We've got a restaurant chain that wants a waitress-shaped robot to bring food out. It carries one tray in its hands, follows a magnetic tape from kitchen to table, says something, and goes home when the guest sends it off from either side. The chain already has closed tape loops (30 mm tape, coded floor cards at the tables). Plan on 300 a year. It should look like a standing adult, 1.4 to 1.75 m tall, and stay under 650 mm wide, 850 mm long and 60 kg. It has to turn round on the spot inside a 1.2 m circle.

Payload is 10 kg, and it mustn't tip over in a hard stop, however the tray is loaded. The tray needs at least 400 by 280 mm of floor, at 850 to 1,100 mm height, and has to come off for washing. I want 0.5 m/s, 8 hours on a charge, a 24 V system, and no more than 140 W flat out on a level floor. Floors are tile or vinyl with hollows up to 5 mm. Staff sometimes push it over a 1:12 wheelchair ramp; if they let go or power is cut, it stays put, loaded. It needs a standard 22 mm emergency stop. Chairs will hit it, say 100 N, and soup will get spilled. Their technician must reach the batteries without breaking a painted seam.

Aim for 2,600 euros to make, and tooling for everything visible under 25,000, because the chain may change the look in two years. We're a normal service-robot firm: assembly hall, wiring, paint, welding and a small machine shop. Around us are die casters, injection moulders, board assemblers, sheet-metal and tube shops, printing bureaus, plastic formers, extruders and rubber suppliers.

The designer's answer:

**What the robot has to survive**

The tray hangs far ahead of the body, so three cases govern: 10 kg at the tray's front edge, a hard stop, and a hollow under a drive wheel. The piece estimates run from 51 to 57 kg; I size for 57 kg plus payload, 67 kg or 660 N.

**1. Turn about the middle, not the back**

Two driven wheels on one axle steer by their speed difference. With the axle under the body's middle, the tray corner sweeps a radius of 529 mm, a 1.06 m circle. An axle 150 mm further back sweeps about 1.34 m and misses the 1.2 m limit. So the axle is in the middle, with a 400 mm track and four swivel castors near the corners, clear of the tape.

**2. Use the batteries as the counterweight**

When the robot drives forward, the front castors touch the floor 161 mm ahead of the axle. A payload at the tray's front edge is 317 mm beyond them: 98 N × 0.317 m = 31 N m. Two 12 V, 20 Ah lead-acid blocks, low and 138 mm behind the axle, give 116 N × 0.299 m = 35 N m back. Lithium cells would be lighter, but they cost more and further ballast would have to replace the lost weight.

The batteries alone are not enough. With the load at the front edge the robot would tip at about 2.0 m/s², which is the least that brakes and rolling drag give together, and its rear castors would lift at about 0.8, an ordinary stop before an obstacle. So a 5 kg steel block sits between the batteries, 200 mm behind the axle, and gives another 49 N × 0.361 m = 18 N m. That makes up for the 98 N × 0.18 m = 18 N m by which a load at the front edge is worse than a centred one.

The batteries store 480 Wh. I estimate 38 W averaged over a shift, so 8 hours take 304 Wh.

**3. Keep the wheels gripping on a bad floor**

Four castors and two rigid wheels would leave a drive wheel hanging over a hollow. The frame therefore stands on its castors, and each gearmotor rides on a milled slider with 6 mm of travel up and 9 mm down. It runs on two 12 mm ground posts in lined bushes. With the axle over the foot of a 1:12 ramp the wheels need about 7 mm of droop; with only 6 they could hang free there, and neither brake nor drive.

- Two springs press each slider down with 35 N each (1.85 N/mm × 19 mm). With about 34 N of drive-unit weight, the wheel carries about 105 N, and 72 to 127 N over its travel.
- Level driving needs about 40 N: 20 N of rolling drag at 3 %, and 67 kg × 0.3 m/s². At a friction of 0.5 the wheels grip with 105 N together, and 72 N with both at full droop.
- A 60 W motor gives 0.19 N m × 30 × 0.8 = 4.6 N m at the wheel. The wheel slips at 105 N × 0.5 × 62.5 mm = 3.3 N m, so a larger motor would gain nothing.
- At 100 rpm a 125 mm wheel runs at 0.65 m/s.
- At the crest of a ramp the suspension reaches its upper stop, and a wheel can carry about 330 N, half the loaded robot. I count on 400 N from the gearhead's own bearings, so the shaft has no third bearing; a sideways knock comes on top.

**4. Stand still without power**

A spring-closed brake of 0.1 N m sits on each motor's tail. Together they hold 2 × 0.1 × 30 / 0.0625 = 96 N, against 55 N on a 1:12 ramp. The stop button drops two relays in series that feed both drivers, and the brakes close. A single relay could weld shut and leave the drivers live. Before each start the main board opens the two in turn, and a driver that still answers gives a welded one away. Electrical braking alone would let go in a power cut. A key on the screen opens the brakes for pushing, only while staff hold it.

**5. Carry the tray on steel, not on the covers**

Load-bearing covers would need thick walls and structural seams. Instead a welded mast takes the load: a 40 × 40 × 2 column, a 25 × 25 × 2 shoulder bar, and bent 20 × 3 tubes inside the arms.

- The payload and about 3.8 kg of tray and mat make 100 × 0.478 + 38 × 0.298 = 59 N m. At the column's cable hole, the weakest section, that is 59 N m / 2,000 mm³ = 30 MPa.
- If one arm takes everything, the forearm at its rear tray-post hole sees 37 N m / 260 mm³, about 140 MPa. The tube is S355.
- Two dowels, one in a round hole and one in a slot, let any arm fit any mast.

**6. A figure that can change in two years**

Injection moulds for a skirt 920 mm tall would use up the tooling budget. Vacuum-formed ABS needs only one-sided tools, and openings are routed or drilled afterwards. Body and arm walls average 3 and 2.5 mm.

Skirt, torso and head split into front and back at their widest line, so each half leaves its tool. The front halves are bonded; the back halves are screwed to clips across the seams and, on skirt and torso, to posts on the column. That gives access without breaking a painted seam. Arms are bonded round their cores.

**7. A tray that sheds soup and comes off**

A black formed liner sits in an aluminium pan, with its lip over the pan's rim. Four sealed screws go down into clinch nuts in the carrier, so liner and pan lift off together. The flat floor is about 440 × 320 mm, and the rim is 987 mm high. The screw heads stand nearly 4 mm above the floor, where a plate would rock on them, so a loose 5 mm rubber mat with holes for the heads levels it.

**8. See the tape and the guest**

The tape sensor and card reader hang 16 mm over the floor in aluminium and ABS mounts, 22 and 25 mm clear of the chassis's steel. Three ultrasonic sensors look ahead from the skirt, and an infrared one from under the tray. Wedges turn the ultrasonic ones onto the lane, because the skirt's surface faces elsewhere. A touch key sits at each hand.

**9. One way up for the cables**

Battery and motor leads stay inside the skirt. One loom climbs inside the column, leaves it at 970 mm and ends at a plug block at the waist. Branches go to the screen, buttons, eyes and hands. Motor and brake leads hang in loops for the suspension's travel.

**Making**

- Covers, visor and tray liner: vacuum-formed, trimmed, routed or drilled in jigs.
- Chassis, decks, flanges, brackets, pan and carrier: laser-cut, bent where needed. All but the castor bridges, battery trays, pan and carrier stay flat; threads are tapped afterwards.
- Mast and arms: sawn or bent tube, welded in jigs and powder-coated.
- Sliders: milled, with both bush bores cut in one set-up so that they stay parallel.
- Posts, sleeves, lenses, grille and neck collar: turned.
- Ballast: sawn from 100 × 60 mm flat steel, drilled and tapped. Tray mat: cut from rubber sheet.
- Bought: gearmotors with brakes, wheels, castors, batteries, drivers, sensors, screen, buttons, speaker. The main and eye boards are our own.

**Assembly**

1. Weld bridges and battery trays to the chassis; fit castors, floor sensors, ballast and posts.
2. Build each drive unit aside and lower it onto its posts; add springs and sleeves.
3. Fit lower pillars, batteries, middle deck and power parts.
4. Bolt the mast to the top deck, set both on the upper pillars, then add the main board and loom.
5. Slide on the waist plate; bolt on the finished arms.
6. Close skirt, torso and head, then fit carrier, tray and mat.

For service, the hatch opens first. With the skirt's back off, the batteries lift out.

**Check against the brief**

- Size: met, 584 wide, 753 long, 1,580 mm high; 813 long with the tray's contact strip asked for below.
- Mass under 60 kg: to be weighed. I estimate 51 to 57 kg, or up to 67 kg loaded, and the contact strips asked for below come on top. A load 200 mm to one side of the tray adds 98 N × 0.2 / 0.4 = 49 N to the 330 N of a wheel on a crest, so close to the 400 allowed that the gearmotor's maker must confirm it for a wheel 41 mm out from the gearhead's face; otherwise the shaft needs an outer bearing.
- Turning circle: met, 1.06 m, or 1.18 m with that strip.
- Hard stop with 10 kg: to be tested. With the load at the front edge I estimate tipping at 14 degrees, or 2.5 m/s². At the lightest estimate the brakes give about 96 N / 61 kg = 1.6 and rolling drag adds 0.3, so 1.9 together. Gearbox losses help the brakes, though: 96 N / 0.8 / 61 kg = 2.0, and with the drag 2.3, close to tipping. The maker must state the brakes' highest torque; if the robot would then stop at more than 2.5 m/s², weaker ones have to go in. The rear castors lift earlier: they unload at about 1.3, so a full brake stop still lifts them, while an ordinary stop before an obstacle, at 0.8, doesn't.
- Tray floor and height: met, 436 × 316 mm of mat, 968 mm high.
- Washing: met, with a hex key.
- Speed: met, 0.65 m/s, which the controller caps at the 0.5 asked for.
- Tape and floor cards: to be tested on the chain's own loops.
- Speaking and going home: to be tested. Voice module, speaker and a touch key on either side are in the model; the controller's software isn't.
- 24 V: met, two 12 V batteries in series. 8 hours: to be tested.
- 140 W on the level: to be tested. Both motors at their full 3.3 A would take 158 W, but level driving needs far less.
- 5 mm hollows: met, 9 mm of droop with 72 N still on the wheel.
- Holding on the ramp: met, 96 N against 55 N on the slope. With the axle over the ramp's foot the wheels droop about 7 of their 9 mm, which leaves 105 − 7 × 3.7 = 79 N on each; at a friction of 0.5 they hold 79 N together, still more than 55.
- Stop button: met, 22 mm. It acts through two relays in series, both checked before each start, so that one welded contact can't keep the drivers live.
- Chair knocks: to be tested. One skirt block's bond sees about 100 N / 900 mm² = 0.11 MPa.
- Spills: to be tested. Screen, buttons and grille have seals. Soup could still run through the grille's holes into the speaker, so a water-repellent acoustic membrane is bonded behind them. The hatch's vents and the charge socket are still open, and need a hood and a cap.
- Battery access: met. Nine screws, four of them under the hem, free the skirt's back, and no bonded seam opens.
- Cost and tooling: not costed, so neither the 2,600 nor the 25,000 euros is shown. Formed covers, lead-acid batteries, laser-cut plate and stock tube serve them, but the parts at 300 a year and every forming tool must be quoted before release.

Other weak spots: stopping on contact is missed. There is no bumper, and the low sensors' beams meet only 0.3 m ahead of the hem. Soft contact strips ahead of hem and tray must open the stop circuit; their profile, their brackets and the way they follow the skirt's curve have to be worked out. The turning circle leaves about 60 mm for the tray's, less than half of the 0.65² / (2 × 1.4) = 0.15 m that a stop at 67 kg takes from the motors' full speed. The controller therefore caps the speed at 0.5 m/s, which still needs about 0.5² / (2 × 1.4) = 0.09 m; the strip has to cushion the rest, with a force still to be tested. The battery clamp's rod ends 12 mm above the floor, the lowest hard point; castors in a 5 mm hollow leave it 7.

The model that follows still lacks the contact strips, the hood and the cap, and they hold up its release.

design.py (build123d, millimetres) builds the pieces and their assembly, and ends with product, the parts list, where each made piece names the folder of its shop programs. Its other words: bodies: what moves as one, the first standing still; joins: how the copies of a body hold; joints: a tree, each at 0 in the pose drawn; stops: copies that meet at the end of a range; couples: gears, screws, belts and cables; rolls: how it runs on the floor; springs: their two ends; cables: drawn only; order: each copy with the way it comes from, and how far; show: about six seconds of the product at work; along: threaded on before the wire is fixed; carries: the load of its use; yearly: how many are made in a year; spec: the ratings, loads, sizes and flows of such a product; drives: what moves each axis; tools: tool points with their payload; unit: two parts of one bought reducer or screw; tolerances: datums, sizes and fits that matter, by piece. Part 1 of 3:

FILE: design.py
"""Waitress robot that follows a magnetic floor tape. It faces -y; +x is its left."""

import functools
import math
from bisect import bisect
from itertools import accumulate

from build123d import *


# ---------------------------------------------------------------- shells
WALL, THIN_WALL = 3, 2.5  # mean walls: a formed half is thicker at its crown and thinner at its seam
DRAFT = 2  # each half leans in from its seam
PAST = 1  # trimmed off each half at its seam
APRON = 18  # a forming tool runs on this far past the trim line
GLUE_GAP = 0.08  # each trimmed edge stands back so far, for the adhesive
GASKET_T, GASKET_GAP = 1, 0.8  # under screen, buttons and grille, free and squeezed
HEM_Z, WAIST_Z, NECK_Z = 24, 944, 1333
SIDE_X = 141  # where the torso ends in its armholes
SHOULDER_GAP, SHOULDER_GASKET_T, SHOULDER_GASKET_W = 2, 3, 8  # foam between torso and arm takes up the scatter of shell and mast
SHOULDER_X = SIDE_X + SHOULDER_GAP
# Height, half width, depth from the seam, fullness (2 is an ellipse); the end rows are trimmed off
SKIRT = [(0, 274, 258, 3.1), (HEM_Z, 285, 269, 3.1), (42, 291, 274, 3.1), (70, 292, 275, 3.1), (160, 277, 266, 3), (300, 247, 243, 2.9), (450, 215, 215, 2.85),
         (600, 182, 182, 2.7), (740, 149, 145, 2.6), (820, 126, 117, 2.5), (885, 109, 93, 2.4), (920, 104, 86, 2.4), (930, 104, 86, 2.4), (WAIST_Z, 104, 86, 2.4), (960, 104, 86, 2.4)]
# The same, then the half width of the breast panel and how much of its crown it keeps
CHEST = [(920, 104, 86, 2.4, 60, 1), (955, 104, 86, 2.4, 61, 1), (1000, 112, 108, 2.4, 68, 0.55), (1040, 126, 135, 2.3, 77, 0.4), (1080, 141, 152, 2.2, 83, 0.3),
         (1120, 149, 155, 2.1, 88, 0.3), (1150, 151, 142, 2.1, 91, 0.35), (1180, 152, 118, 2.2, 96, 0.4), (1220, 151, 79, 2.3, 103, 0.7), (1240, 145, 61, 2.3, 102, 1),
         (1253, 122, 55, 2.2, 84, 1), (1264, 86, 52, 2.1, 55, 1), (1276, 56, 49, 2, 33, 1), (1284, 50, 47, 2, 29, 1), (1292, 47, 46, 2, 27, 1), (1303, 45.5, 45, 2, 26, 1), (1315, 45, 45, 2, 26, 1),
         (NECK_Z, 45, 45, 2, 26, 1), (1350, 45, 45, 2, 26, 1)]
# Depth and fullness of the back at the same heights
BACK = [(86, 2.4), (86, 2.4), (86, 2.6), (86, 2.7), (86, 2.7), (86, 2.7), (86, 2.7), (83, 2.7), (70, 2.5), (59, 2.3), (54, 2.2), (52, 2.1), (49, 2), (47, 2), (46, 2), *[(45, 2)] * 4]
ARM_X, SHOULDER_PLATE_T = 180, 3
# A frame lies in each arm's seam and laps both halves; its lugs are bedded on the core in adhesive
FRAME_T, FRAME_RIM, FRAME_PLAY, FRAME_ENDS, FRAME_LUG, FRAME_LUG_Z, FRAME_LUG_Y = 12, 7, 0.5, (1230, -332), 14, 1040, (-95, -230)
# From shoulder to finger tip: y, z, tilt of the section, half depth, reach inward and outward of the seam
ARM = [(0, 1245, 0, 6, 56, 5), (0, 1241, 0, 19, 62, 12), (0, 1230, 0, 33, 68, 22), (0, 1203, 0, 47, 72, 33), (0, 1150, 0, 50, 68, 39), (0, 1100, 0, 46, 46, 39), (0, 1062, 0, 43, 32, 39),
       (1, 1020, 0, 41, 30, 39), (2, 980, 0, 40, 30, 38), (-1, 950, 20, 41, 30, 38), (-13, 926, 45, 44, 30, 38), (-36, 914, 70, 39, 30, 38), (-66, 912, 90, 36, 29, 37),
       (-170, 916, 90, 29, 25, 32), (-235, 919, 90, 24, 21, 32), (-295, 919, 90, 25, 26, 44), (-332, 921, 90, 18, 20, 35), (-347, 923, 90, 10, 11, 19), (-351, 924, 90, 4, 5, 7)]
HEAD_R, HEAD_Z = 128, 1452
EAR_X, EAR_R, EAR_COLLAR, EAR_H, EAR_LEAN = 116, 54, 12, 36, 10
EAR_RING, EAR_SPIGOT = (90, 5), (99.4, 4)  # centres the ear in the head
EAR_HOLE, NECK_HOLE, ARMHOLE_LAND = 100, 85, 0.8  # routed, so that the trimmed edges don't run out to a knife
VISOR_W, VISOR_H, VISOR_DROP, VISOR_BOW, VISOR_CORNER = 188, 134, 5, (4, 7), 15
VISOR_LAP, VISOR_RIM_Y = 8, -50  # bonded behind the window
EYE_D, EYE_SPLAY, EYE_DIP = 22, 22, 3
LENS_D, LENS_FLANGE, LENS_NOSE, LENS_POCKET, EYE_SCREW_R = 42, 11, 5, (24, 6), 16.5
RECESS_Z, RECESS_H, RECESS_R, RECESS_Y, RECESS_SLOPE = 192, 34, 325, 80, 12
SONAR_D, SONAR_HOLE, SONAR_SPLAY, APRON_SONAR_Z = 24, 18.2, 26.5, 535
# A pair of wedges turns each sonar onto the lane: the low ones look 6.5 degrees outward, the apron's 7.6 down. The low beams cross 0.3 m ahead of the hem
WEDGE_D, WEDGE_WALL, WEDGE_L, WEDGE_ANGLE = 25, 3, 6, 20
SPEAKER_Z, GRILLE_D, GRILLE_T = 816, 88, 9
SPEAKER_HOLE, SPEAKER_PCD, GRILLE_HOLE, GRILLE_PITCH, GRILLE_RINGS = 62, 76, 2.5, 9, 4
POCKET_Z, POCKET, POCKET_DEPTH = 395, (230, 320), 16  # the flat for hatch, breaker and charge socket
HATCH, HATCH_DROP, HATCH_LAP, HATCH_SCREWS, HATCH_STRIP_T = (216, 252), 26, 18, (198, 234), 6
BREAKER_AT, CHARGE_AT, BREAKER_HOLE, CHARGE_HOLE = (45, 130), (-45, 130), 12.2, 16.2
SCREEN_Z, SCREEN_Y, SCREEN, SCREEN_CUT = 1125, 90, (190, 116), (168, 104)  # 7 inch
SCREEN_SCREWS = (179, 70)
BUTTON_Z, BUTTON_Y, BUTTON_X, STOP_HOLE, POWER_HOLE = 1005, 90, 27, 22.3, 19.2  # IEC 60947-5-1 22 mm hole
# The three back halves come off for service: flush screws go into clips across the seams, and button heads into posts on the column
CLIP, CLIP_FRONT, CLIP_BACK, CLIP_SCREW, CLIP_INSERT = (12, 10), 18, 20, 11, (4, 5.7)
SKIRT_CLIP_Z, TORSO_CLIP_Z, SHOULDER_CLIP_X, HEAD_CLIP_ANGLES = (230, 560), 1025, 100, (0, 140, 220)
COVER_POST, COVER_POST_Z, COVER_POST_THREAD, COUNTERSINK, SCREW_SINK = 10, (924, 962, 1045), 11, 7.2, 0.2
# The rolled scarf, from its knot round the neck and back
SCARF = [(-56, 14, 1296), (-57, -16, 1284), (-44, -44, 1271), (-16, -60, 1258), (18, -62, 1250), (46, -49, 1262), (56, -18, 1283), (48, 21, 1294), (21, 47, 1297), (-17, 48, 1298), (-44, 31, 1300)]
KNOT = (-58, 22, 1300)

# ---------------------------------------------------------------- tray
TRAY_W, TRAY_D, TRAY_Y, TRAY_Z, TRAY_H, TRAY_CORNER = 480, 360, -298, 958, 29, 14
PAN_T, LINER_T, LINER_DRAFT = 2, 3.4, 20  # the liner is drawn from 4 mm sheet
LINER_Z = TRAY_Z + PAN_T + 0.1  # room for the scatter of the formed floor
TRAY_FLOOR = LINER_Z + LINER_T
LIP_CORNER, LIP_ROOT, LIP_PLAY = 16, 2, 0.6  # the liner's lip covers the pan's rim and keeps spills out of it
PAN_H, PAN_SLIT = TRAY_H - LINER_T - LIP_PLAY, 0.3
TRAY_SCREWS, TRAY_PAD, TRAY_SEAL, CLINCH_HOLE = (350, 200), (26, 6), (10, 5.3, 1), 6.4
TRAY_MAT, TRAY_MAT_CORNER, TRAY_MAT_HOLE = (436, 316, 5), 16, 16  # levels the floor round the screw heads
CARRIER_Z, CARRIER_T, CARRIER_Y, CARRIER_LIP = 950, 3, (-425, -135), 22
CARRIER_WINDOW = (250, 170)
EDGE_BREAK = 0.3  # of the cut edges that a hand meets: brushed onto pan and carrier, milled onto the chassis
KEY_Y, KEY_Z, KEY_BOX, KEY_SEAM, KEY_SCREW_PITCH = -270, 915, (24, 70, 86), 8, 60
TRAY_SENSOR_Y, TRAY_SENSOR_PITCH = -385, 34

# ---------------------------------------------------------------- running gear
CHASSIS_T = 4
CHASSIS_Z = HEM_Z - CHASSIS_T
CHASSIS, CHASSIS_BOW, CHASSIS_CORNER = (566, 534), (28, 27), 150
WHEEL_D, WHEEL_W, TYRE_T, TRACK = 125, 36, 6, 400
AXLE_Z = WHEEL_D / 2
WHEEL_SLOT, WHEEL_SLOT_X = (76, 122), 215  # wide enough to draw a wheel off its shaft
GEAR_X, GEAR_SQUARE, GEAR_L, MOTOR_L, GEAR_OFFSET, GEAR_PCD, GEAR_PILOT = 159, 80, 46, 60, 13, 94, (34, 2)  # 80 mm gearhead face
SHAFT_D, SHAFT_L, KEY_W, KEY_L, KEY_AT, KEYWAY_TO = 15, 43, 5, 22, 29, 9.8  # DIN 6885 key 5 x 5
SHAFT_COLLAR = (20, 3)
SPACER, SPACER_L, HUB_NOSE, HUB_RIM, HUB_HOLES = (20, 15.1), 12, 30, 6, (6, 22, 68)
BRAKE_D, BRAKE_L = 60, 30
SLIDER, SLIDER_WEB, SLIDER_Z = (25, 150, 87), 13, 35
POST_D, POST_Y, BUSH_D, BUSH_L, TRAVEL, DROOP = 12, 58, 14, 20, 6, 9  # the foot of a 1:12 ramp takes 7 mm of droop
POST_FIT = 0.025  # off the post: the middle of f7, the shaft for ISO 3547 wrapped bushes in H7 seats
# The frame stands on four castors, clear of the tape. The springs only give grip: 1.85 N/mm and 35 N each, so 105 N on a wheel (72 to 127 over its travel)
SPRING_WIRE, SPRING_D, SPRING_COILS, SPRING_FREE, SPRING_L = 1.8, 22, 7, 55, 36
SLEEVE_D, SLEEVE_NOSE, STOP_WASHER = 25, 17, (22, 11.5)
STOP_WASHER_T = SLIDER_Z - DROOP - HEM_Z
FRONT_CASTER, REAR_CASTER = (160, -183), (194, 149)  # with 10 kg at the tray's front edge the rear pair keeps 115 N, and stays down to 1.3 m/s2 of braking
CASTER_H, CASTER_D, CASTER_TRAIL, CASTER_PLATE, CASTER_PITCH, CASTER_HOLE = 70, 50, 22, (62, 2.5), 46, 100
BRIDGE = (112, 62)
# Guide sensor and card reader hang in mounts of aluminium and ABS, so far from the chassis's steel
GUIDE_CLEAR, READER_CLEAR = 22, 25
GUIDE_L, GUIDE_Y, GUIDE_W, GUIDE_H, GUIDE_PITCH = 160, 250, 16, 20, 180
GUIDE_MOUNT, GUIDE_MOUNT_T, MOUNT_PITCH, MOUNT_EDGE = (196, 62), 6, 140, 10
READER_Y, READER, READER_PITCH = -125, (70, 50, 20), 90
READER_MOUNT, READER_MOUNT_T = (160, 72), 4
SENSOR_Z = 16  # their faces, above the floor
# Skirt blocks A on the flanks, B at front and back: the place of the screw, and the way to the wall
BLOCK_A, BLOCK_B = (262, 88, 8), (125, 245, 79)
BLOCK_T, BLOCK_H, BLOCK_BACK = 20, 45, 9
INSERT_HOLE, INSERT_L = (8, 15), 12.7  # M6 heat-set insert, 8.7 over its knurl
BATTERY_WINDOW = (50, 140)  # saves weight under each tray
BATTERY, BATTERY_AT, BATTERY_TRAY_T, BATTERY_TRAY_H = (77, 181, 167), (101, 138), 1.5, 22  # 12 V 20 Ah block
BATTERY_TOP = HEM_Z + BATTERY_TRAY_T + BATTERY[2]
TERMINAL_AT, BATTERY_PLAY, BATTERY_LINER_H = (22, 72), 1.5, 15
CLAMP_Y, CLAMP, CLAMP_PAD, CLAMP_PAD_X, CLAMP_ROD_L = 122, (180, 40, 10), (20, 3), 77, 210
CLAMP_Z = BATTERY_TOP + CLAMP_PAD[1]
BALLAST, BALLAST_Y, BALLAST_PITCH = (106, 100, 60), 200, 70  # 5 kg of steel between the batteries

# ---------------------------------------------------------------- decks and mast
MID_Z, MID_T, TOP_Z, TOP_T = 215, 6, 328, 6
MID_TOP, DECK_TOP = MID_Z + MID_T, TOP_Z + TOP_T
DECK_X, DECK_FRONT, DECK_BACK, TONGUE = 176, -128, 45, (56, 99)
PILLAR_AF = 17
PILLARS = [(110, -110), (-110, -110), (40, 85), (-40, 85)]
POSTS = [(sx * GEAR_X, sy * POST_Y) for sx in (1, -1) for sy in (1, -1)]
BUSHING_HOLE = 25
MID_BUSHINGS, TOP_BUSHINGS = [(28, -25), (-28, -25)], [(0, -90), (42, -90)]
# Units on the decks: middle, body, pitch of the two screws along x or y
DRIVER = ((102, -25), (66, 84, 30), (0, 96))
RELAY = ((-40, -95), (30, 30, 30), (44, 0))
SECOND_RELAY = ((0, -60), *RELAY[1:])  # in series, in case the first one welds
TERMINALS = ((0, 22), (76, 26, 22), (90, 0))
FUSE = ((0, 84), (20, 26, 26), (34, 0))
SMALL_FUSE = ((0, 55), *FUSE[1:])
VOICE = ((-115, -62), (70, 46, 22), (84, 0))
RADIO = ((-115, 8), (60, 40, 18), (74, 0))
JUNCTION = ((0, -56), (56, 24, 30), (72, 0))
EAR_T = 2  # mounting ears of the bought units
BOARD_AT, BOARD, BOARD_SCREWS, BOARD_T, BOARD_SPACER = (115, -29), (100, 140), (88, 128), 1.6, 8
BOARD_Z = DECK_TOP + BOARD_SPACER
# Sockets of the main board, from its middle
SOCKETS = {"supply": (-42, -46), "relay": (-42, -30), "left driver": (-42, -14), "right driver": (-42, 14), "voice": (-42, 30), "radio": (-42, 46),
           "left sonar": (42, -46), "right sonar": (42, -30), "apron sonar": (42, -14), "front guide": (42, 14), "reader": (42, 30), "service": (42, 46), "loom": (0, -62),
           "charger": (0, 62)}
FOOT, FOOT_T, FOOT_PITCH = 104, 8, 80
COLUMN, BAR, TUBE_WALL, CAP, CAP_T = 40, 25, 2, 46, 6
COLUMN_Z, SHOULDER_Z, LOOM_Z = DECK_TOP + FOOT_T, 1175, 970
WELD_PLAY, WELD_SHIFT = 0.6, 0.25  # of a cut window round stock, which bears on one side of it
WAIST_T, COLLAR, COLLAR_T, COLLAR_SHIFT, COLLAR_SCREW_Y = 20, (92, 110), 4, -13, 28
FLANGE, FLANGE_T, FLANGE_SCREWS = (64, 48), 6, (46, 30)
STUB_D, STUB_END = 30, 18
CORE_D, CORE_WALL, CORE_BEND, CORE_TOP, FOREARM_Z, CORE_END = 20, 3, 40, 1195, 916, -315
TRAY_POST_D, TRAY_POST_PIN, TRAY_POST_Y = 14, 8, (-160, -295)
ARM_CABLE_AT, GROMMET_HOLE = (-16, 1125), 12
NECK_TUBE_D, NECK_TUBE_TOP = 25, 1366
NECK_SPIGOT, NECK_BOWL_R, NECK_DISC, NECK_HUB, NECK_CABLE_Y = (81, 10), 52, 8, (56, 26), -33
NECK_SLIT, NECK_NOTCH = 4, (13, 8, 5)  # the slit collar slides on the tube until the head meets the torso, and is clamped there

PITCH = {2.5: 0.45, 3: 0.5, 4: 0.7, 5: 0.8, 6: 1, 8: 1.25}
CLEAR = {2.5: 2.7, 3: 3.4, 4: 4.5, 5: 5.5, 6: 6.6, 8: 9}
POINT = math.tan(math.radians(31))  # of a 118 degree drill
UP = (Align.CENTER, Align.CENTER, Align.MIN)
DOWN = (Align.CENTER, Align.CENTER, Align.MAX)
BOTH = (1, -1)


# ================================================================ sculpted bodies
def smooth(rows, between):
    """More rows, on curves that pass through the given ones and never overshoot them."""
    steps = [math.dist(a, b) for a, b in zip(rows, rows[1:])]
    rates = [[(v - u) / h for u, v in zip(a, b)] for a, b, h in zip(rows, rows[1:], steps)]
    slopes = [rates[0], *([2 * p * q / (p + q) if p * q > 0 else 0 for p, q in zip(a, b)] for a, b in zip(rates, rates[1:])), rates[-1]]
    out = []
    for k, h in enumerate(steps):
        count = math.ceil(h / between)
        for t in (i / count for i in range(count)):
            out.append([(1 + 2 * t) * (1 - t) ** 2 * a + t * (1 - t) ** 2 * h * p + t * t * (3 - 2 * t) * b + t * t * (t - 1) * h * q
                        for a, b, p, q in zip(rows[k], rows[k + 1], slopes[k], slopes[k + 1])])
    return out + [list(rows[-1])]


def arch(half, high, n, count, start=0, end=math.pi):
    """Evenly spaced points (across, up) on half a superellipse whose sides lean in by the draft."""
    lean = min(math.tan(math.radians(DRAFT)) * high, half / 4)
    turns = [start + (end - start) * k / 400 for k in range(401)]
    rise = [abs(round(math.sin(t), 12)) ** (2 / n) for t in turns]
    fine = [Vector((half - lean * r) * math.copysign(abs(math.cos(t)) ** (2 / n), math.cos(t)), high * r) for t, r in zip(turns, rise)]
    run = [0, *accumulate((b - a).length for a, b in zip(fine, fine[1:]))]
    spots = [(bisect(run, s := run[-1] * k / count) - 1, s) for k in range(1, count)]
    return [fine[0], *(fine[i] + (fine[i + 1] - fine[i]) * ((s - run[i]) / (run[i + 1] - run[i])) for i, s in spots), fine[-1]]


def skin(planes, arches, inset, apron, creases=()):
    """Half a body, lofted through arches that stand on their planes. inset moves its skin inward; apron draws it on past the seam."""
    net = [[plane.from_local_coords(p) for p in points] for plane, points in zip(planes, arches)]
    rows, columns, sections = len(net) - 1, len(net[0]) - 1, []
    for i, plane in enumerate(planes):
        points = []
        for j, p in enumerate(net[i]):
            along = sum(((net[k + 1][j] - net[k][j]).normalized() for k in (i - 1, i) if 0 <= k < rows), Vector())
            around = sum(((net[i][k + 1] - net[i][k]).normalized() for k in (j - 1, j) if 0 <= k < columns), Vector())
            normal = around.cross(along).normalized() * math.copysign(1, along.dot(plane.z_dir))
            points.append(plane.to_local_coords(p - normal * inset))
        if i in (0, rows):
            level = min((p.Z for p in points), key=lambda z: -abs(z))
            points = [Vector(p.X, p.Y, level) for p in points]
        points[0], points[-1] = (Vector(p.X, 0, p.Z) for p in (points[0], points[-1]))
        cuts = [0, *creases, columns]
        edges = [Edge.make_spline(points[a:b + 1], parameters=list(range(b - a + 1))) for a, b in zip(cuts, cuts[1:])]
        foot = [Vector(p.X + math.copysign(apron / 15, p.X), -apron, p.Z) for p in (points[-1], points[0])] if apron else []
        corners = [points[-1], *foot, points[0]]
        sections.append(plane * Wire(edges + [Edge.make_line(a, b) for a, b in zip(corners, corners[1:])]))
    return Solid.make_loft(sections)


def level_plane(side, z):
    """The plane of a section at height z; side is -1 for a front half and 1 for a back half."""
    return Plane((0, -side * PAST, z), x_dir=(side, 0, 0), z_dir=(0, 0, 1))


def facing(origin, way):
    """An upright plane that looks along way."""
    return Plane(origin, x_dir=Vector(0, 0, 1).cross(Vector(way)), z_dir=way)


def skirt_spot(z, side, flank=False):
    """The plane that touches the skirt at height z, in the middle of its front or back, or of a flank."""
    rows, column, way = smooth(SKIRT, 4), 1 if flank else 2, Vector(side, 0, 0) if flank else Vector(0, side, 0)
    k = bisect([r[0] for r in rows], z)
    low, high = rows[k - 1], rows[k]
    slope = (high[column] - low[column]) / (high[0] - low[0])
    return facing(way * (low[column] + slope * (z - low[0])) + Vector(0, 0, z), way - Vector(0, 0, slope))


def across_seam(origin, outward):
    """The plane of a clip: x points to the back, y outward."""
    return Plane(origin, x_dir=(0, 1, 0), z_dir=Vector(0, 1, 0).cross(outward))


def aimed(wall):
    """The plane of a sonar, turned from the wall's toward straight ahead by its wedges; the outer one is thickest toward x."""
    pivot = Axis((0, 0, 0), wall.z_dir.cross(Vector(0, -1, 0)))
    return Plane(wall.origin, x_dir=wall.z_dir.rotate(pivot, WEDGE_ANGLE - 90), z_dir=wall.z_dir.rotate(pivot, WEDGE_ANGLE))


def skin_at(body, start, way):
    """The point and normal at which a line from inside a body leaves it."""
    start, way = Vector(start), Vector(way)
    return min((hit for hit in body.find_intersection_points(Axis(start, way)) if (hit[0] - start).dot(way) > 0), key=lambda hit: (hit[0] - start).length)


def fitted(bodies, plane, start, way, t, gap):
    """A point on the edge of a sheet, t thick about plane, that is cut to lie inside a shell; bodies: the shell's room under and over the plane."""
    start, way = Vector(start), Vector(way)
    ahead = plane.from_local_coords(way) - plane.origin
    faces = [plane.from_local_coords(start + Vector(0, 0, z)) for z in (-t / 2, t / 2)]
    return start + way * (min((skin_at(body, spot, ahead)[0] - spot).length for body, spot in zip(bodies, faces)) - gap)


def flank(y):
    """How far the skirt has leant in, y from its seam."""
    return (abs(y) + PAST) * math.tan(math.radians(DRAFT))


SPEAKER_FACE = skirt_spot(SPEAKER_Z, -1).offset(1.5)
POCKET_FACE = skirt_spot(POCKET_Z, 1).offset(-POCKET_DEPTH)
HATCH_FACE = POCKET_FACE.shift_origin(POCKET_FACE.from_local_coords((0, -HATCH_DROP)))
SCREEN_FACE = facing((0, SCREEN_Y, SCREEN_Z), (0, 1, 0))
BUTTON_FACE = facing((0, BUTTON_Y, BUTTON_Z), (0, 1, 0))
SONAR_SEATS = [*(aimed(facing(Vector(0, RECESS_Y, RECESS_Z) + way * RECESS_R, way)) for way in (Vector(0, -1, 0).rotate(Axis.Z, s * SONAR_SPLAY) for s in BOTH)), aimed(skirt_spot(APRON_SONAR_Z, -1))]
SONAR_FACES = [seat.offset(WEDGE_L) for seat in SONAR_SEATS]
EYE_WAYS = [Vector(0, -1, 0).rotate(Axis.X, EYE_DIP).rotate(Axis.Z, s * EYE_SPLAY) for s in BOTH]
VISOR_R = HEAD_R - THIN_WALL
LENS_BACK = math.sqrt((VISOR_R - THIN_WALL) ** 2 - (LENS_D / 2) ** 2) - LENS_FLANGE
EYE_FACES = [facing(Vector(0, 0, HEAD_Z) + way * LENS_BACK, way) for way in EYE_WAYS]
SKIRT_CLIPS = [across_seam(spot.origin, spot.z_dir) for spot in (skirt_spot(z, side, True) for z in SKIRT_CLIP_Z for side in BOTH)]
HEAD_CLIPS = [across_seam((0, 0, 0), Vector(0, 0, 1).rotate(Axis.Y, angle)) for angle in HEAD_CLIP_ANGLES]
# The cover screws, on the outside of their shells; the first two in a clip's own plane
SKIRT_CLIP_SEAT = facing((CLIP_SCREW, -flank(CLIP_SCREW), 0), (0, 1, 0))
HEAD_CLIP_SEAT = facing(*(Vector(0, r, 0).rotate(Axis.Z, -math.degrees(CLIP_SCREW / HEAD_R)) for r in (HEAD_R, 1)))
POST_SEATS = [facing((0, SKIRT[-1][2], z), (0, 1, 0)) for z in COVER_POST_Z]
SKIRT_SEATS, HEAD_SEATS = ([Plane(clip.location * seat.location) for clip in clips] for clips, seat in ((SKIRT_CLIPS, SKIRT_CLIP_SEAT), (HEAD_CLIPS, HEAD_CLIP_SEAT)))


def pad(plane, size, corner, draft, depth, inset, edge=0):
    """A flat on plane, with sides that spread behind it; inset moves all its faces inward."""
    less = inset * (1 / math.cos(math.radians(draft)) - math.tan(math.radians(draft)))
    with BuildPart() as flat:
        with BuildSketch(plane.offset(-inset)):
            if corner:
                RectangleRounded(size[0] - 2 * less, size[1] - 2 * less, corner - less)
            else:
                Circle(size[0] / 2 - less)
        extrude(amount=-depth, taper=-draft)
        if edge:
            fillet(flat.faces().sort_by(Axis(plane.origin, plane.z_dir))[-1].edges(), edge - inset)
    return flat.part


def recess(grow):
    """The channel across the front of the skirt, for the low sensors."""
    reach = 70
    low, high, flare = RECESS_Z - RECESS_H / 2, RECESS_Z + RECESS_H / 2, reach * math.tan(math.radians(RECESS_SLOPE))
    with BuildPart() as channel:
        with BuildSketch(Plane.XZ.offset(-RECESS_Y)) as profile:
            Polygon((RECESS_R, low), (RECESS_R + reach, low - flare), (RECESS_R + reach, high + flare), (RECESS_R, high), align=None)
            fillet(profile.vertices().group_by(Axis.X)[0], 4)
            if grow:
                offset(amount=grow)
        revolve(axis=Axis((0, RECESS_Y, 0), (0, 0, -1)), revolution_arc=180)
    return channel.part


@functools.cache
def skirt_body(side, inset=0, apron=0):
    rows = smooth(SKIRT, 45)
    return skin([level_plane(side, r[0]) for r in rows], [arch(a, b + PAST, n, 20) for _, a, b, n in rows], inset, apron)


def skirt_front_body(inset=0, apron=0):
    with BuildPart() as body:
        add(skirt_body(-1, inset, apron))
        add(recess(inset), mode=Mode.SUBTRACT)
        mouth = next(face.inner_wires()[0] for face in body.faces() if face.inner_wires())
        fillet(mouth.edges(), 2 * WALL - inset)
        add(pad(SPEAKER_FACE, (GRILLE_D + 8,), 0, 30, 30, inset, edge=WALL + 0.5))
    return body.part


def skirt_back_body(inset=0, apron=0):
    with BuildPart() as body:
        add(skirt_body(1, inset, apron))
        add(pad(POCKET_FACE.reverse(), POCKET, 16, 60, 30, -inset), mode=Mode.SUBTRACT)
    return body.part


TORSO = smooth([(*front, *back) for front, back in zip(CHEST, BACK)], 24)


@functools.cache
def torso_front_body(inset=0, apron=0):
    arches = []
    for _, a, b, n, panel, crown, *_ in TORSO:
        turn = math.acos((panel / a) ** (n / 2))
        flank = arch(a, b + PAST, n, 7, end=turn)
        middle = [Vector(p.X, flank[-1].Y + crown * (p.Y - flank[-1].Y)) for p in arch(a, b + PAST, n, 6, turn, math.pi - turn)[1:-1]]
        arches.append(flank + middle + [Vector(-p.X, p.Y) for p in reversed(flank)])
    return skin([level_plane(-1, r[0]) for r in TORSO], arches, inset, apron, creases=(7, 13))


@functools.cache
def bare_back(inset=0, apron=0):
    return skin([level_plane(1, r[0]) for r in TORSO], [arch(a, b + PAST, n, 18) for _, a, *_, b, n in TORSO], inset, apron)


def torso_back_body(inset=0, apron=0):
    with BuildPart() as body:
        add(bare_back(inset, apron))
        add(pad(SCREEN_FACE, (SCREEN[0] + 10, SCREEN[1] + 10), 14, 15, 52, inset, edge=WALL + 1))
        add(pad(BUTTON_FACE, (2 * BUTTON_X + 48, 48), 20, 25, 24, inset, edge=WALL + 1))
        back = max(body.faces().filter_by(GeomType.BSPLINE), key=lambda face: face.area)
        fillet([edge for foot in back.inner_wires() for edge in foot.edges()], 2 + inset)
    return body.part


def torso_clips(start, way):
    """The planes of a left and a right clip on the torso's seam, and the seat of the screw in a clip's own plane."""
    spot, outward = skin_at(bare_back(), start, way)
    clips = [across_seam((s * spot.X, 0, spot.Z), Vector(s * outward.X, 0, outward.Z).normalized()) for s in BOTH]
    spot, outward = skin_at(bare_back(), clips[0].from_local_coords((CLIP_SCREW, -CLIP[0])), clips[0].y_dir)
    return clips, facing(clips[0].to_local_coords(spot), (outward.Y, outward.dot(clips[0].y_dir), 0))


TORSO_CLIPS, TORSO_CLIP_SEAT = torso_clips((0, 0, TORSO_CLIP_Z), (1, 0, 0))
SHOULDER_CLIPS, SHOULDER_CLIP_SEAT = torso_clips((SHOULDER_CLIP_X, 0, SHOULDER_Z), (0, 0, 1))
TORSO_SEATS = [Plane(clip.location * seat.location) for clips, seat in ((TORSO_CLIPS, TORSO_CLIP_SEAT), (SHOULDER_CLIPS, SHOULDER_CLIP_SEAT)) for clip in clips]


@functools.cache
def arm_body(side, inset=0, apron=0):
    """Half of the left arm, with its seam at x = 0; side is 1 for the outer half."""
    rows = smooth(ARM, 18)
    planes = [Plane((-side * PAST, y, z), x_dir=Vector(0, -side, 0).rotate(Axis.X, -tilt), z_dir=Vector(0, 0, 1).rotate(Axis.X, -tilt)) for y, z, tilt, *_ in rows]
    return skin(planes, [arch(r[3], r[4 if side < 0 else 5] + PAST, 2.3, 14) for r in rows], inset, apron)


def trim(side, half_width, bottom, top):
    """What is kept of a front or back half."""
    gap = GLUE_GAP
    return Solid.make_box(2 * (half_width - gap), 400 - 2 * gap, top - bottom - 2 * gap, Plane((gap - half_width, min(0, 400 * side) + gap, bottom + gap)))


# ================================================================ features that pieces share
def grid(size, centre=(0, 0)):
    return [(centre[0] + sx * size[0] / 2, centre[1] + sy * size[1] / 2) for sx in BOTH for sy in BOTH]


def unit_screws(unit, side=1):
    (x, y), _, (dx, dy) = unit
    return [(side * x + s * dx / 2, y + s * dy / 2) for s in BOTH]


def barrel(size, bow, corner):
    """A rectangle whose sides bow out, with round corners."""
    x, y = size[0] / 2, size[1] / 2
    cx, cy = x - bow[0], y - bow[1]
    with BuildSketch() as shape:
        with BuildLine():
            ThreePointArc((cx, -cy), (x, 0), (cx, cy))
            ThreePointArc((cx, cy), (0, y), (-cx, cy))
            ThreePointArc((-cx, cy), (-x, 0), (-cx, -cy))
            ThreePointArc((-cx, -cy), (0, -y), (cx, -cy))
        make_face()
        fillet(shape.vertices(), corner)
    return shape.sketch


def turned(*profile):
    """A solid of revolution about z through (radius, z) points."""
    with BuildPart() as piece:
        with BuildSketch(Plane.XZ):
            Polygon(*profile, align=None)
        revolve(axis=Axis.Z)
    return piece.part


def drill_depth(d, depth):
    return depth + 3 * PITCH[d]


def tapped(d, depth):
    """A blind tapped hole, from z = 0 down."""
    core, deep = (d - PITCH[d]) / 2, drill_depth(d, depth)
    return turned((0, 0), (0, -deep - core * POINT), (core, -deep), (core, -depth), (d / 2, -depth), (d / 2, 0))


def countersunk():
    """The hole for a cover screw, from z = 0 down."""
    r, hole = COUNTERSINK / 2, CLEAR[3] / 2
    return turned((0, 1), (0, -5), (hole, -5), (hole, hole - r), (r - SCREW_SINK, -SCREW_SINK), (r - SCREW_SINK, 1))


def ring(outer, bore, length):
    with BuildPart() as piece:
        with BuildSketch():
            Circle(outer / 2)
            Circle(bore / 2, mode=Mode.SUBTRACT)
        extrude(amount=length)
    return piece.part


def folded(corners, sides, height, t, relief=0, close=0):
    """A sheet whose floor lies on z = 0 within corners, with the given sides bent up at an inner radius of t; they stop short of the corners by relief, and above the bend run on by close."""
    with BuildPart() as sheet:
        with BuildSketch():
            Polygon(*corners, align=None)
        extrude(amount=t)
        for k in sides:
            a, b = Vector(corners[k]), Vector(corners[(k + 1) % len(corners)])
            way = (b - a).normalized()
            with BuildSketch(Plane(b - way * relief, x_dir=way.cross(Vector(0, 0, 1)), z_dir=-way)):
                with BuildLine():
                    RadiusArc((0, 0), (2 * t, 2 * t), -2 * t)
                    Polyline((2 * t, 2 * t), (2 * t, height), (t, height), (t, 2 * t))
                    RadiusArc((t, 2 * t), (0, t), t)
                    Line((0, t), (0, 0))
                make_face()
            extrude(amount=(b - a).length - 2 * relief)
            if close:
                with Locations(Plane((a + b) / 2, x_dir=way.cross(Vector(0, 0, 1)), z_dir=-way)), Locations((t, 2 * t)):
                    Box(t, height - 2 * t, (b - a).length + 2 * close, align=(Align.MIN, Align.MIN, Align.CENTER))
    return sheet.part


def cut_edges(sheet, t):
    """Where the faces of a sheet, t thick, meet its cut outline and windows."""
    narrow = lambda face: 2 * face.area < t * sum(edge.length for edge in face.edges())
    cut = {edge for face in sheet.faces() if narrow(face) for edge in face.edges()}
    return [edge for face in sheet.faces() if not narrow(face) for edge in face.edges() if edge in cut and not edge.is_closed]


def oblong(x, y):
    return [(x, -y), (x, y), (-x, y), (-x, -y)]


def mirrored(piece, plane=Plane.YZ):
    with BuildPart() as other:
        add(piece.mirror(plane))
    return other.part


# ================================================================ shells
def make_skirt_front():
    with BuildPart() as skirt:
        add(skirt_front_body())
        add(trim(-1, 400, HEM_Z, WAIST_Z), mode=Mode.INTERSECT)
        add(skirt_front_body(WALL), mode=Mode.SUBTRACT)
        with Locations(facing(SPEAKER_FACE.origin, (0, -1, 0))):
            Cylinder(SPEAKER_HOLE / 2, 60, mode=Mode.SUBTRACT)
        with Locations(SPEAKER_FACE), PolarLocations(SPEAKER_PCD / 2, 4, 45):
            Cylinder(CLEAR[3] / 2, 20, mode=Mode.SUBTRACT)
        with Locations(*SONAR_SEATS):
            Cylinder(SONAR_HOLE / 2, 20, mode=Mode.SUBTRACT)
    return skirt.part


def make_sonar_wedge():
    """Its mitred end lies on the shell, at the origin."""
    with BuildPart() as wedge:
        with Locations((0, 0, -WEDGE_L)):
            add(ring(WEDGE_D, WEDGE_D - 2 * WEDGE_WALL, 2 * WEDGE_L))
        split(bisect_by=Plane.XY.rotated((0, WEDGE_ANGLE, 0)))
    return wedge.part


def hatch_window():
    """The opening behind the hatch, seen from the back."""
    with BuildSketch(facing(HATCH_FACE.origin, (0, 1, 0))) as window:
        RectangleRounded(HATCH[0] - 2 * HATCH_LAP, HATCH[1] - 2 * HATCH_LAP - 4, 12)
    return window.sketch


def make_skirt_back():
    with BuildPart() as skirt:
        add(skirt_back_body())
        add(trim(1, 400, HEM_Z, WAIST_Z), mode=Mode.INTERSECT)
        add(skirt_back_body(WALL), mode=Mode.SUBTRACT)
        extrude(hatch_window(), amount=40, both=True, mode=Mode.SUBTRACT)
        with Locations(HATCH_FACE), Locations(*grid(HATCH_SCREWS)):
            Cylinder(CLEAR[4] / 2, 12, mode=Mode.SUBTRACT)
        for spot, d in ((BREAKER_AT, BREAKER_HOLE), (CHARGE_AT, CHARGE_HOLE)):
            with Locations(POCKET_FACE), Locations(spot):
                Cylinder(d / 2, 12, mode=Mode.SUBTRACT)
        with Locations(*SKIRT_SEATS):
            add(countersunk(), mode=Mode.SUBTRACT)
        with Locations(POST_SEATS[0]):
            Cylinder(CLEAR[4] / 2, 12, mode=Mode.SUBTRACT)
    return skirt.part


CLIP_GAP = 0.1


def make_skirt_clip():
    """Bonded in the front half; the back half slides over its nose."""
    deep, t = CLIP
    face = lambda y: -WALL - CLIP_GAP - flank(y)
    with BuildPart() as clip:
        with BuildSketch():
            Polygon((0, face(0)), (-CLIP_FRONT, face(CLIP_FRONT)), (-CLIP_FRONT, face(0) - deep), (CLIP_BACK, face(0) - deep), (CLIP_BACK, face(CLIP_BACK) - 2), (CLIP_BACK - 4, face(CLIP_BACK - 4)), align=None)
        extrude(amount=t)
        with Locations(Pos(0, 0, t / 2) * SKIRT_CLIP_SEAT.location):
            Hole(CLIP_INSERT[0] / 2)
    return clip.part


def torso_clip(plane, seat):
    """Bonded in the torso's front; the back slides over its nose."""
    deep, t = CLIP
    front, back = ([fitted([body(WALL)] * 2, plane, (reach * k / 2, -deep), (0, 1), t, CLIP_GAP / 2) for k in range(3)]
                   for body, reach in ((torso_front_body, -CLIP_FRONT), (bare_back, CLIP_BACK - 4)))
    nose = fitted([bare_back(WALL)] * 2, plane, (CLIP_BACK, -deep), (0, 1), t, 2)
    with BuildPart() as clip:
        with BuildSketch():
            with BuildLine():
                ThreePointArc(back[0], *front[1:])
                Polyline(front[-1], (-CLIP_FRONT, -WALL - deep), (CLIP_BACK, -WALL - deep), nose, back[-1])
                ThreePointArc(*back)
            make_face()
        extrude(amount=t, dir=(0, 0, 1))
        with Locations(Pos(0, 0, t / 2) * seat.location):
            Hole(CLIP_INSERT[0] / 2)
    return clip.part


def make_torso_clip():
    return torso_clip(TORSO_CLIPS[0], TORSO_CLIP_SEAT)


def make_shoulder_clip():
    return torso_clip(SHOULDER_CLIPS[0], SHOULDER_CLIP_SEAT)


def make_head_clip():
    deep, t = CLIP
    r = VISOR_R - CLIP_GAP
    rim = lambda x: (x, math.sqrt(r * r - x * x))
    with BuildPart() as clip:
        with BuildSketch():
            with BuildLine():
                RadiusArc(rim(-CLIP_FRONT), rim(CLIP_BACK - 4), r)
                Polyline(rim(CLIP_BACK - 4), (CLIP_BACK, rim(CLIP_BACK)[1] - 2), (CLIP_BACK, r - deep), (-CLIP_FRONT, r - deep), rim(-CLIP_FRONT))
            make_face()
        extrude(amount=t)
        with Locations(Pos(0, 0, t / 2) * HEAD_CLIP_SEAT.location):
            Hole(CLIP_INSERT[0] / 2)
    return clip.part


VENTS = [(0, -90 + 14 * k) for k in range(5)]  # the batteries breathe through these


def make_hatch():
    with BuildPart() as hatch:
        with BuildSketch():
            RectangleRounded(*HATCH, 12)
            with Locations(*grid(HATCH_SCREWS)):
                Circle(CLEAR[4] / 2, mode=Mode.SUBTRACT)
            with Locations(*VENTS):
                SlotOverall(120, 5, mode=Mode.SUBTRACT)
        extrude(amount=WALL)
    return hatch.part


def make_hatch_strip():
    with BuildPart() as strip:
        with BuildSketch():
            RectangleRounded(14, HATCH_SCREWS[1] + 16, 3)
            with GridLocations(1, HATCH_SCREWS[1], 1, 2):
                Circle(4 / 2, mode=Mode.SUBTRACT)
        extrude(amount=HATCH_STRIP_T)
    return strip.part


def block_planes(block):
    """Upright through the screw of each of four blocks, the back ones first, with x toward the wall and y up."""
    x, y, angle = block
    ways = [(sx, sy, Vector(sx, 0, 0).rotate(Axis.Z, sx * sy * angle)) for sy in BOTH for sx in BOTH]
    return [Plane((sx * x, sy * y, HEM_Z), x_dir=way, z_dir=way.cross(Vector(0, 0, 1))) for sx, sy, way in ways]


def skirt_block(block):
    """Bonded into the hem while it stands on a chassis, and screwed from below."""
    wall = [fitted([skirt_body(1, WALL)] * 2, block_planes(block)[0], (0, BLOCK_H * k / 5), (1, 0), BLOCK_T, CLIP_GAP / 2) for k in range(6)]
    with BuildPart() as piece:
        with BuildSketch():
            with BuildLine():
                Spline(*wall)
                Polyline(wall[-1], (wall[-1].X - BLOCK_BACK, BLOCK_H), (-BLOCK_BACK, BLOCK_H / 2), (-BLOCK_BACK, 0), wall[0])
            make_face()
        extrude(amount=BLOCK_T, dir=(0, 0, 1))
        with Locations(facing((0, 0, BLOCK_T / 2), (0, 1, 0))):
            Cylinder(INSERT_HOLE[0] / 2, INSERT_HOLE[1], align=UP, mode=Mode.SUBTRACT)
    return piece.part


def make_skirt_block_a():
    return skirt_block(BLOCK_A)


def make_skirt_block_b():
    return skirt_block(BLOCK_B)


@functools.cache
def armholes(side):
    """Both armholes of the front or back half, run on past the seam."""
    left = section((bare_back if side > 0 else torso_front_body)(WALL - ARMHOLE_LAND, 18), Plane.YZ.offset(SIDE_X))
    return left, left.mirror(Plane.YZ)


def make_torso_front():
    with BuildPart() as torso:
        add(torso_front_body())
        add(trim(-1, SIDE_X, WAIST_Z, NECK_Z), mode=Mode.INTERSECT)
        add(torso_front_body(WALL), mode=Mode.SUBTRACT)
        for armhole in armholes(-1):
            extrude(armhole, amount=4, both=True, mode=Mode.SUBTRACT)
    return torso.part


def screen_window():
    with BuildSketch(SCREEN_FACE) as window:
        RectangleRounded(*SCREEN_CUT, 5)
    return window.sketch


SCREEN_GASKET = (SCREEN[0] - 1, SCREEN[1] - 1)


def make_screen_gasket():
    return plate(RectangleRounded(*SCREEN_GASKET, 6) - RectangleRounded(*SCREEN_CUT, 5), GASKET_T, (grid(SCREEN_SCREWS), CLEAR[3]))


BUTTONS = [((BUTTON_X, 0), STOP_HOLE), ((-BUTTON_X, 0), POWER_HOLE)]


def make_torso_back():
    with BuildPart() as torso:
        add(torso_back_body())
        add(trim(1, SIDE_X, WAIST_Z, NECK_Z), mode=Mode.INTERSECT)
        add(torso_back_body(WALL), mode=Mode.SUBTRACT)
        extrude(screen_window(), amount=6, both=True, mode=Mode.SUBTRACT)
        with Locations(SCREEN_FACE), Locations(*grid(SCREEN_SCREWS)):
            Cylinder(CLEAR[3] / 2, 8, mode=Mode.SUBTRACT)
        for spot, d in BUTTONS:
            with Locations(BUTTON_FACE), Locations(spot):
                Cylinder(d / 2, 12, mode=Mode.SUBTRACT)
        with Locations(*TORSO_SEATS):
            add(countersunk(), mode=Mode.SUBTRACT)
        with Locations(*POST_SEATS[1:]):
            Cylinder(CLEAR[4] / 2, 12, mode=Mode.SUBTRACT)
        for armhole in armholes(1):
            extrude(armhole, amount=4, both=True, mode=Mode.SUBTRACT)
    return torso.part


def make_waist_plate():
    """The front halves of skirt and torso are bonded to its edge; it slides onto the column from the front."""
    _, a, b, n = SKIRT[-1]
    rim = arch(a, b + PAST, n, 20)
    half = [p - (after - before).normalized().rotate(Axis.Z, -90) * (WALL + GLUE_GAP) - Vector(0, PAST) for before, p, after in zip(rim, rim[1:], rim[2:])]
    end = a - WALL - GLUE_GAP
    with BuildPart() as plate:
        with BuildSketch():
            with BuildLine():
                for s in BOTH:
                    Spline((s * end, 0), *(p * s for p in half), (-s * end, 0))
            make_face()
            with Locations((0, b - COLUMN / 2 - 2)):
                RectangleRounded(COLUMN + 4, 2 * b, 4, mode=Mode.SUBTRACT)
            with Locations(*COLLAR_SCREWS):
                Circle(CLEAR[4] / 2, mode=Mode.SUBTRACT)
        extrude(amount=WAIST_T)
    return plate.part


ARM_RIM_X = SHOULDER_X + SHOULDER_PLATE_T - ARM_X
POST_NOTCH, ARM_CABLE_HOLE = TRAY_POST_D + 0.5, 10


def post_notches():
    with BuildPart() as notches:
        with Locations(*((0, y, FOREARM_Z) for y in TRAY_POST_Y)):
            Cylinder(POST_NOTCH / 2, 50, align=UP)
    return notches.part


@functools.cache
def make_left_arm_outer():
    with BuildPart() as arm:
        add(arm_body(1))
        split(bisect_by=Plane.YZ.offset(GLUE_GAP))
        add(arm_body(1, THIN_WALL), mode=Mode.SUBTRACT)
        add(post_notches(), mode=Mode.SUBTRACT)
        with Locations(Plane((0, KEY_Y, FOREARM_Z), z_dir=(1, 0, 0))):
            Cylinder(ARM_CABLE_HOLE / 2, 60, align=UP, mode=Mode.SUBTRACT)
    return arm.part


@functools.cache
def make_left_arm_inner():
    with BuildPart() as arm:
        add(arm_body(-1))
        split(bisect_by=Plane.YZ.offset(-GLUE_GAP), keep=Keep.BOTTOM)
        split(bisect_by=Plane.YZ.offset(ARM_RIM_X + GLUE_GAP))
        add(arm_body(-1, THIN_WALL), mode=Mode.SUBTRACT)
        add(post_notches(), mode=Mode.SUBTRACT)
    return arm.part


def make_right_arm_outer():
    return mirrored(make_left_arm_outer())


def make_right_arm_inner():
    return mirrored(make_left_arm_inner())


def make_arm_frame():
    """Drawn flat: x is the robot's y, and y its z."""
    top, tip = FRAME_ENDS
    room = [arm_body(side, THIN_WALL) for side in (-1, 1)]
    rows = [(Vector(y, z), Vector(1, 0).rotate(Axis.Z, -tilt)) for y, z, tilt, *_ in smooth(ARM, 18) if z <= top and y >= tip]
    edges = [[fitted(room, Plane.YZ, middle, way * s, FRAME_T, CLIP_GAP / 2) for middle, way in rows] for s in BOTH]
    insides = [[p - way * s * FRAME_RIM for p, (_, way) in zip(edge, rows)][1:-1] for s, edge in zip(BOTH, edges)]
    with BuildPart() as frame:
        with BuildSketch():
            for (back, front), mode in ((edges, Mode.ADD), (insides, Mode.SUBTRACT)):
                with BuildLine():
                    Spline(*back)
                    Line(back[-1], front[-1])
                    Spline(*front[::-1])
                    Line(front[0], back[0])
                make_face(mode=mode)
            for spot, way in ((Vector(0, FRAME_LUG_Z), Vector(1, 0)), *((Vector(y, FOREARM_Z), Vector(0, 1)) for y in FRAME_LUG_Y)):
                for s in BOTH:
                    root = fitted(room, Plane.YZ, spot, way * s, FRAME_T, FRAME_RIM / 2)
                    nose = spot + way * s * (CORE_D / 2 + FRAME_PLAY)
                    with Locations((root + nose) / 2):
                        Rectangle((root - nose).length, FRAME_LUG, rotation=90 * way.Y)
            with Locations((sum(TRAY_POST_Y) / 2, FOREARM_Z)):
                Rectangle(TRAY_POST_Y[0] - TRAY_POST_Y[1] + 2 * TRAY_POST_D, 2 * CORE_D, align=(Align.CENTER, Align.MIN), mode=Mode.SUBTRACT)
            with Locations((CORE_END - 3, FOREARM_Z)):
                Rectangle(2 * CORE_D, CORE_D + 2 * FRAME_PLAY, align=(Align.MIN, Align.CENTER), mode=Mode.SUBTRACT)
        extrude(amount=FRAME_T, dir=(0, 0, 1))
    return frame.part


# Height above the shoulder's axis and half width of the plate that closes the arm
SHOULDER_PLATE = [(70, 0), (66, 17), (55, 29), (30, 41), (-20, 45), (-60, 39), (-85, 26), (-98, 14), (-104, 0)]


def shoulder_outline():
    with BuildSketch() as outline:
        with BuildLine():
            for s in BOTH:
                Spline(*((s * half, high) for high, half in SHOULDER_PLATE), tangents=((s, 0), (-s, 0)), tangent_scalars=(1, 1))
        make_face()
    return outline.sketch


def make_shoulder_gasket():
    with BuildPart() as gasket:
        with BuildSketch():
            add(shoulder_outline())
            add(offset(shoulder_outline(), -SHOULDER_GASKET_W, mode=Mode.PRIVATE), mode=Mode.SUBTRACT)
        extrude(amount=SHOULDER_GASKET_T, dir=(0, 0, 1))
    return gasket.part


def make_shoulder_plate():
    with BuildPart() as plate:
        with BuildSketch():
            add(shoulder_outline())
            with Locations((0, -WELD_SHIFT)):
                RectangleRounded(FLANGE[0] + WELD_PLAY, FLANGE[1] + WELD_PLAY, 8, mode=Mode.SUBTRACT)
            with Locations((ARM_CABLE_AT[0], ARM_CABLE_AT[1] - SHOULDER_Z)):
                Circle(GROMMET_HOLE / 2, mode=Mode.SUBTRACT)
        extrude(amount=SHOULDER_PLATE_T)
    return plate.part


HEAD_OPENINGS = [*((Plane((s * EAR_X, 0, 0), x_dir=(0, 0, 1), z_dir=(s, 0, 0)), EAR_HOLE) for s in BOTH), (Plane((0, 0, NECK_Z - HEAD_Z), x_dir=(1, 0, 0), z_dir=(0, 0, -1)), NECK_HOLE)]


def head_half(side):
    with BuildPart() as half:
        Sphere(HEAD_R, rotation=(0, 90, -90 * side))
        Sphere(VISOR_R, rotation=(0, 90, -90 * side), mode=Mode.SUBTRACT)
        add(trim(side, EAR_X, NECK_Z - HEAD_Z, 2 * HEAD_R), mode=Mode.INTERSECT)
        for face, d in HEAD_OPENINGS:
            with Locations(face):
                Cylinder(d / 2, 8, mode=Mode.SUBTRACT)
    return half.part


def visor_window():
    return Plane.XZ * Pos(0, -VISOR_DROP) * barrel((VISOR_W, VISOR_H), VISOR_BOW, VISOR_CORNER)


def make_head_front():
    with BuildPart() as face:
        add(head_half(-1))
        extrude(visor_window(), amount=2 * HEAD_R, dir=(0, -1, 0), mode=Mode.SUBTRACT)
    return face.part


def make_head_back():
    with BuildPart() as back:
        add(head_half(1))
        with Locations(*HEAD_SEATS):
            add(countersunk(), mode=Mode.SUBTRACT)
    return back.part


def make_visor():
    with BuildPart() as visor:
        Sphere(VISOR_R, rotation=(0, 0, 90))
        Sphere(VISOR_R - THIN_WALL, rotation=(0, 0, 90), mode=Mode.SUBTRACT)
        with Locations(facing((0, VISOR_RIM_Y, -VISOR_DROP), (0, -1, 0))):
            Box(VISOR_W + 2 * VISOR_LAP, VISOR_H + 2 * VISOR_LAP, HEAD_R, align=UP, mode=Mode.INTERSECT)
        with Locations(*(facing(way * VISOR_R, way) for way in EYE_WAYS)):
            Cylinder(EYE_D / 2, 12, mode=Mode.SUBTRACT)
    return visor.part


def ear_body(inset=0, apron=0):
    """A drafted collar and a dome."""
    lean = math.radians(EAR_LEAN)
    foot, rim = EAR_R - inset / math.cos(lean), EAR_R - EAR_COLLAR * math.tan(lean)
    dome = (rim ** 2 + (EAR_H - EAR_COLLAR) ** 2) / (2 * (EAR_H - EAR_COLLAR))
    with BuildPart() as ear:
        with Locations((0, 0, -apron)):
            Cone(foot + apron * math.tan(lean), foot - 2 * EAR_H * math.tan(lean), 2 * EAR_H + apron, align=UP)
        with Locations((0, 0, EAR_H - dome)):
            Sphere(dome - inset, mode=Mode.INTERSECT)
        fillet(ear.edges().filter_by(GeomType.CIRCLE).sort_by(Axis.Z).filter_by(lambda e: e.is_closed)[-1], 10 - inset)
    return ear.part


def make_ear():
    with BuildPart() as ear:
        add(ear_body())
        add(ear_body(THIN_WALL, 1), mode=Mode.SUBTRACT)
        split(bisect_by=Plane.XY.offset(GLUE_GAP))
    return ear.part


def ear_inside(z):
    """The radius of the ring that is bonded into the ear's collar."""
    lean = math.radians(EAR_LEAN)
    return EAR_R - (THIN_WALL + GLUE_GAP / 2) / math.cos(lean) - z * math.tan(lean)

def make_ear_ring():
    (bore, high), (spigot, deep) = EAR_RING, EAR_SPIGOT
    r = spigot / 2
    return turned((bore / 2, -deep), (r - 1, -deep), (r, 1 - deep), (r, 0), (ear_inside(0), 0), (ear_inside(high), high), (bore / 2, high))


EYE_SCREW_DEPTH, PUPIL_D = 7.2, 8


def make_eye_lens():
    pocket, deep = LENS_POCKET
    top, nose = LENS_FLANGE + LENS_NOSE, EYE_D / 2 - 0.05
    with BuildPart() as lens:
        add(turned((0, deep), (pocket / 2, deep), (pocket / 2, 0), (LENS_D / 2, 0), (LENS_D / 2, LENS_FLANGE), (nose, LENS_FLANGE), (nose, top - 0.5), (nose - 0.5, top),
                   (PUPIL_D / 2, top), (0, top - PUPIL_D / 2 * POINT)))
        with Locations(Plane.XY.reverse()), GridLocations(2 * EYE_SCREW_R, 1, 2, 1):
            add(tapped(2.5, EYE_SCREW_DEPTH), mode=Mode.SUBTRACT)
    return lens.part


def make_eye_board():
    with BuildPart() as board:
        with BuildSketch():
            Circle(LENS_D / 2)
            with GridLocations(2 * EYE_SCREW_R, 1, 2, 1):
                Circle(CLEAR[2.5] / 2, mode=Mode.SUBTRACT)
        extrude(amount=BOARD_T)
    return board.part


def bowl_height(r):
    """Of the head's inside, above the neck."""
    return HEAD_Z - NECK_Z - math.sqrt(VISOR_R ** 2 - r ** 2) + 0.05


NECK_BORE, NECK_SCREW_Y, NECK_SCREW_Z, NECK_CABLE_HOLE, NECK_WASHER = NECK_TUBE_D + 0.2, 19.5, 17, 8, (10, 5.3, 1)


def make_neck_collar():
    spigot, deep = NECK_SPIGOT[0] / 2, NECK_SPIGOT[1]
    hub, high = NECK_HUB[0] / 2, NECK_HUB[1]
    with BuildPart() as collar:
        with BuildSketch(Plane.XZ):
            with BuildLine():
                Polyline((NECK_BOWL_R, bowl_height(NECK_BOWL_R)), (NECK_BOWL_R, NECK_DISC), (hub, NECK_DISC), (hub, high - 1), (hub - 1, high), (NECK_BORE / 2, high),
                         (NECK_BORE / 2, 1 - deep), (NECK_BORE / 2 + 1, -deep), (spigot - 1, -deep), (spigot, 1 - deep), (spigot, bowl_height(spigot)))
                RadiusArc((spigot, bowl_height(spigot)), (NECK_BOWL_R, bowl_height(NECK_BOWL_R)), -VISOR_R)
            make_face()
        revolve(axis=Axis.Z)
        with Locations((0, NECK_CABLE_Y, 0)):
            Cylinder(NECK_CABLE_HOLE / 2, 2 * high, mode=Mode.SUBTRACT)
        with BuildSketch(Plane.XY.offset(NECK_DISC)):
            x, y, corner = NECK_NOTCH
            with Locations(*((s * (x + hub / 2), y + hub / 2) for s in BOTH)):
                RectangleRounded(hub, hub, corner)
        extrude(amount=high, mode=Mode.SUBTRACT)
        Box(NECK_SLIT, 2 * NECK_BOWL_R, 3 * high, align=(Align.CENTER, Align.MIN, Align.CENTER), mode=Mode.SUBTRACT)
        with Locations(facing((0, NECK_SCREW_Y, NECK_SCREW_Z), (1, 0, 0))):
            Hole(CLEAR[5] / 2)
    return collar.part


GRILLE_SPOTS = [(0, 0), *((k * GRILLE_PITCH * math.cos(t), k * GRILLE_PITCH * math.sin(t)) for k in range(1, GRILLE_RINGS) for t in (math.pi * i / (3 * k) for i in range(6 * k)))]
GRILLE_RIM, GRILLE_SINK, GRILLE_BACK, GRILLE_SCREW_DEPTH = 4, 0.5, 5.5, 4.8


def make_grille():
    r, t = GRILLE_D / 2, GRILLE_T
    with BuildPart() as grille:
        add(turned((0, GRILLE_BACK), (SPEAKER_HOLE / 2, GRILLE_BACK), (SPEAKER_HOLE / 2, 0), (r, 0), (r, t - 2), (r - 2, t), (r - GRILLE_RIM, t), (r - GRILLE_RIM - GRILLE_SINK, t - GRILLE_SINK), (0, t - GRILLE_SINK)))
        with Locations(*GRILLE_SPOTS):
            Hole(GRILLE_HOLE / 2)
        with Locations(Plane.XY.reverse()), PolarLocations(SPEAKER_PCD / 2, 4, 45):
            add(tapped(3, GRILLE_SCREW_DEPTH), mode=Mode.SUBTRACT)
    return grille.part


SPEAKER_SCREWS = grid((SPEAKER_PCD / math.sqrt(2),) * 2)


def make_grille_gasket():
    return plate(Circle(GRILLE_D / 2 - 0.5), GASKET_T, ([(0, 0)], SPEAKER_HOLE), (SPEAKER_SCREWS, CLEAR[3]))


MEMBRANE_T = 0.3


def make_grille_membrane():
    """Bonded by its rim behind the grille's holes, against spills."""
    return plate(Circle(SPEAKER_HOLE / 2 - 0.5), MEMBRANE_T)


def make_scarf():
    with BuildPart() as scarf:
        with BuildLine() as path:
            Spline(*SCARF)
        with BuildSketch(facing(path.line @ 0, path.line % 0)):
            Ellipse(6, 13)
        sweep()
        with Locations(KNOT):
            Sphere(17)
        for way in ((-0.2, 0.3, 0.9), (-0.4, 0.9, -0.2)):
            for reach, width in ((4, 5), (20, 12), (32, 6)):
                with BuildSketch(facing(KNOT, way).offset(reach)):
                    Ellipse(width, 1 + width / 4)
            loft()
    return scarf.part


# ================================================================ tray
PAN_X, PAN_Y = TRAY_W / 2 - 2 * PAN_T, TRAY_D / 2 - 2 * PAN_T


def make_tray_pan(brushed=True):
    x, y, c = PAN_X, PAN_Y, TRAY_CORNER
    with BuildPart() as pan:
        add(folded([(x, c - y), (x, y - c), (x - c, y), (c - x, y), (-x, y - c), (-x, c - y), (c - x, -y), (x - c, -y)], range(8), PAN_H, PAN_T,
                   relief=PAN_SLIT, close=PAN_T * math.tan(math.pi / 8) - PAN_SLIT / 2))
        with Locations(*grid(TRAY_SCREWS)):
            Hole(CLEAR[5] / 2)
        if brushed:
            chamfer([edge for edge in cut_edges(pan.part, PAN_T) if edge.length > 2 * PAN_T], EDGE_BREAK)
    return pan.part
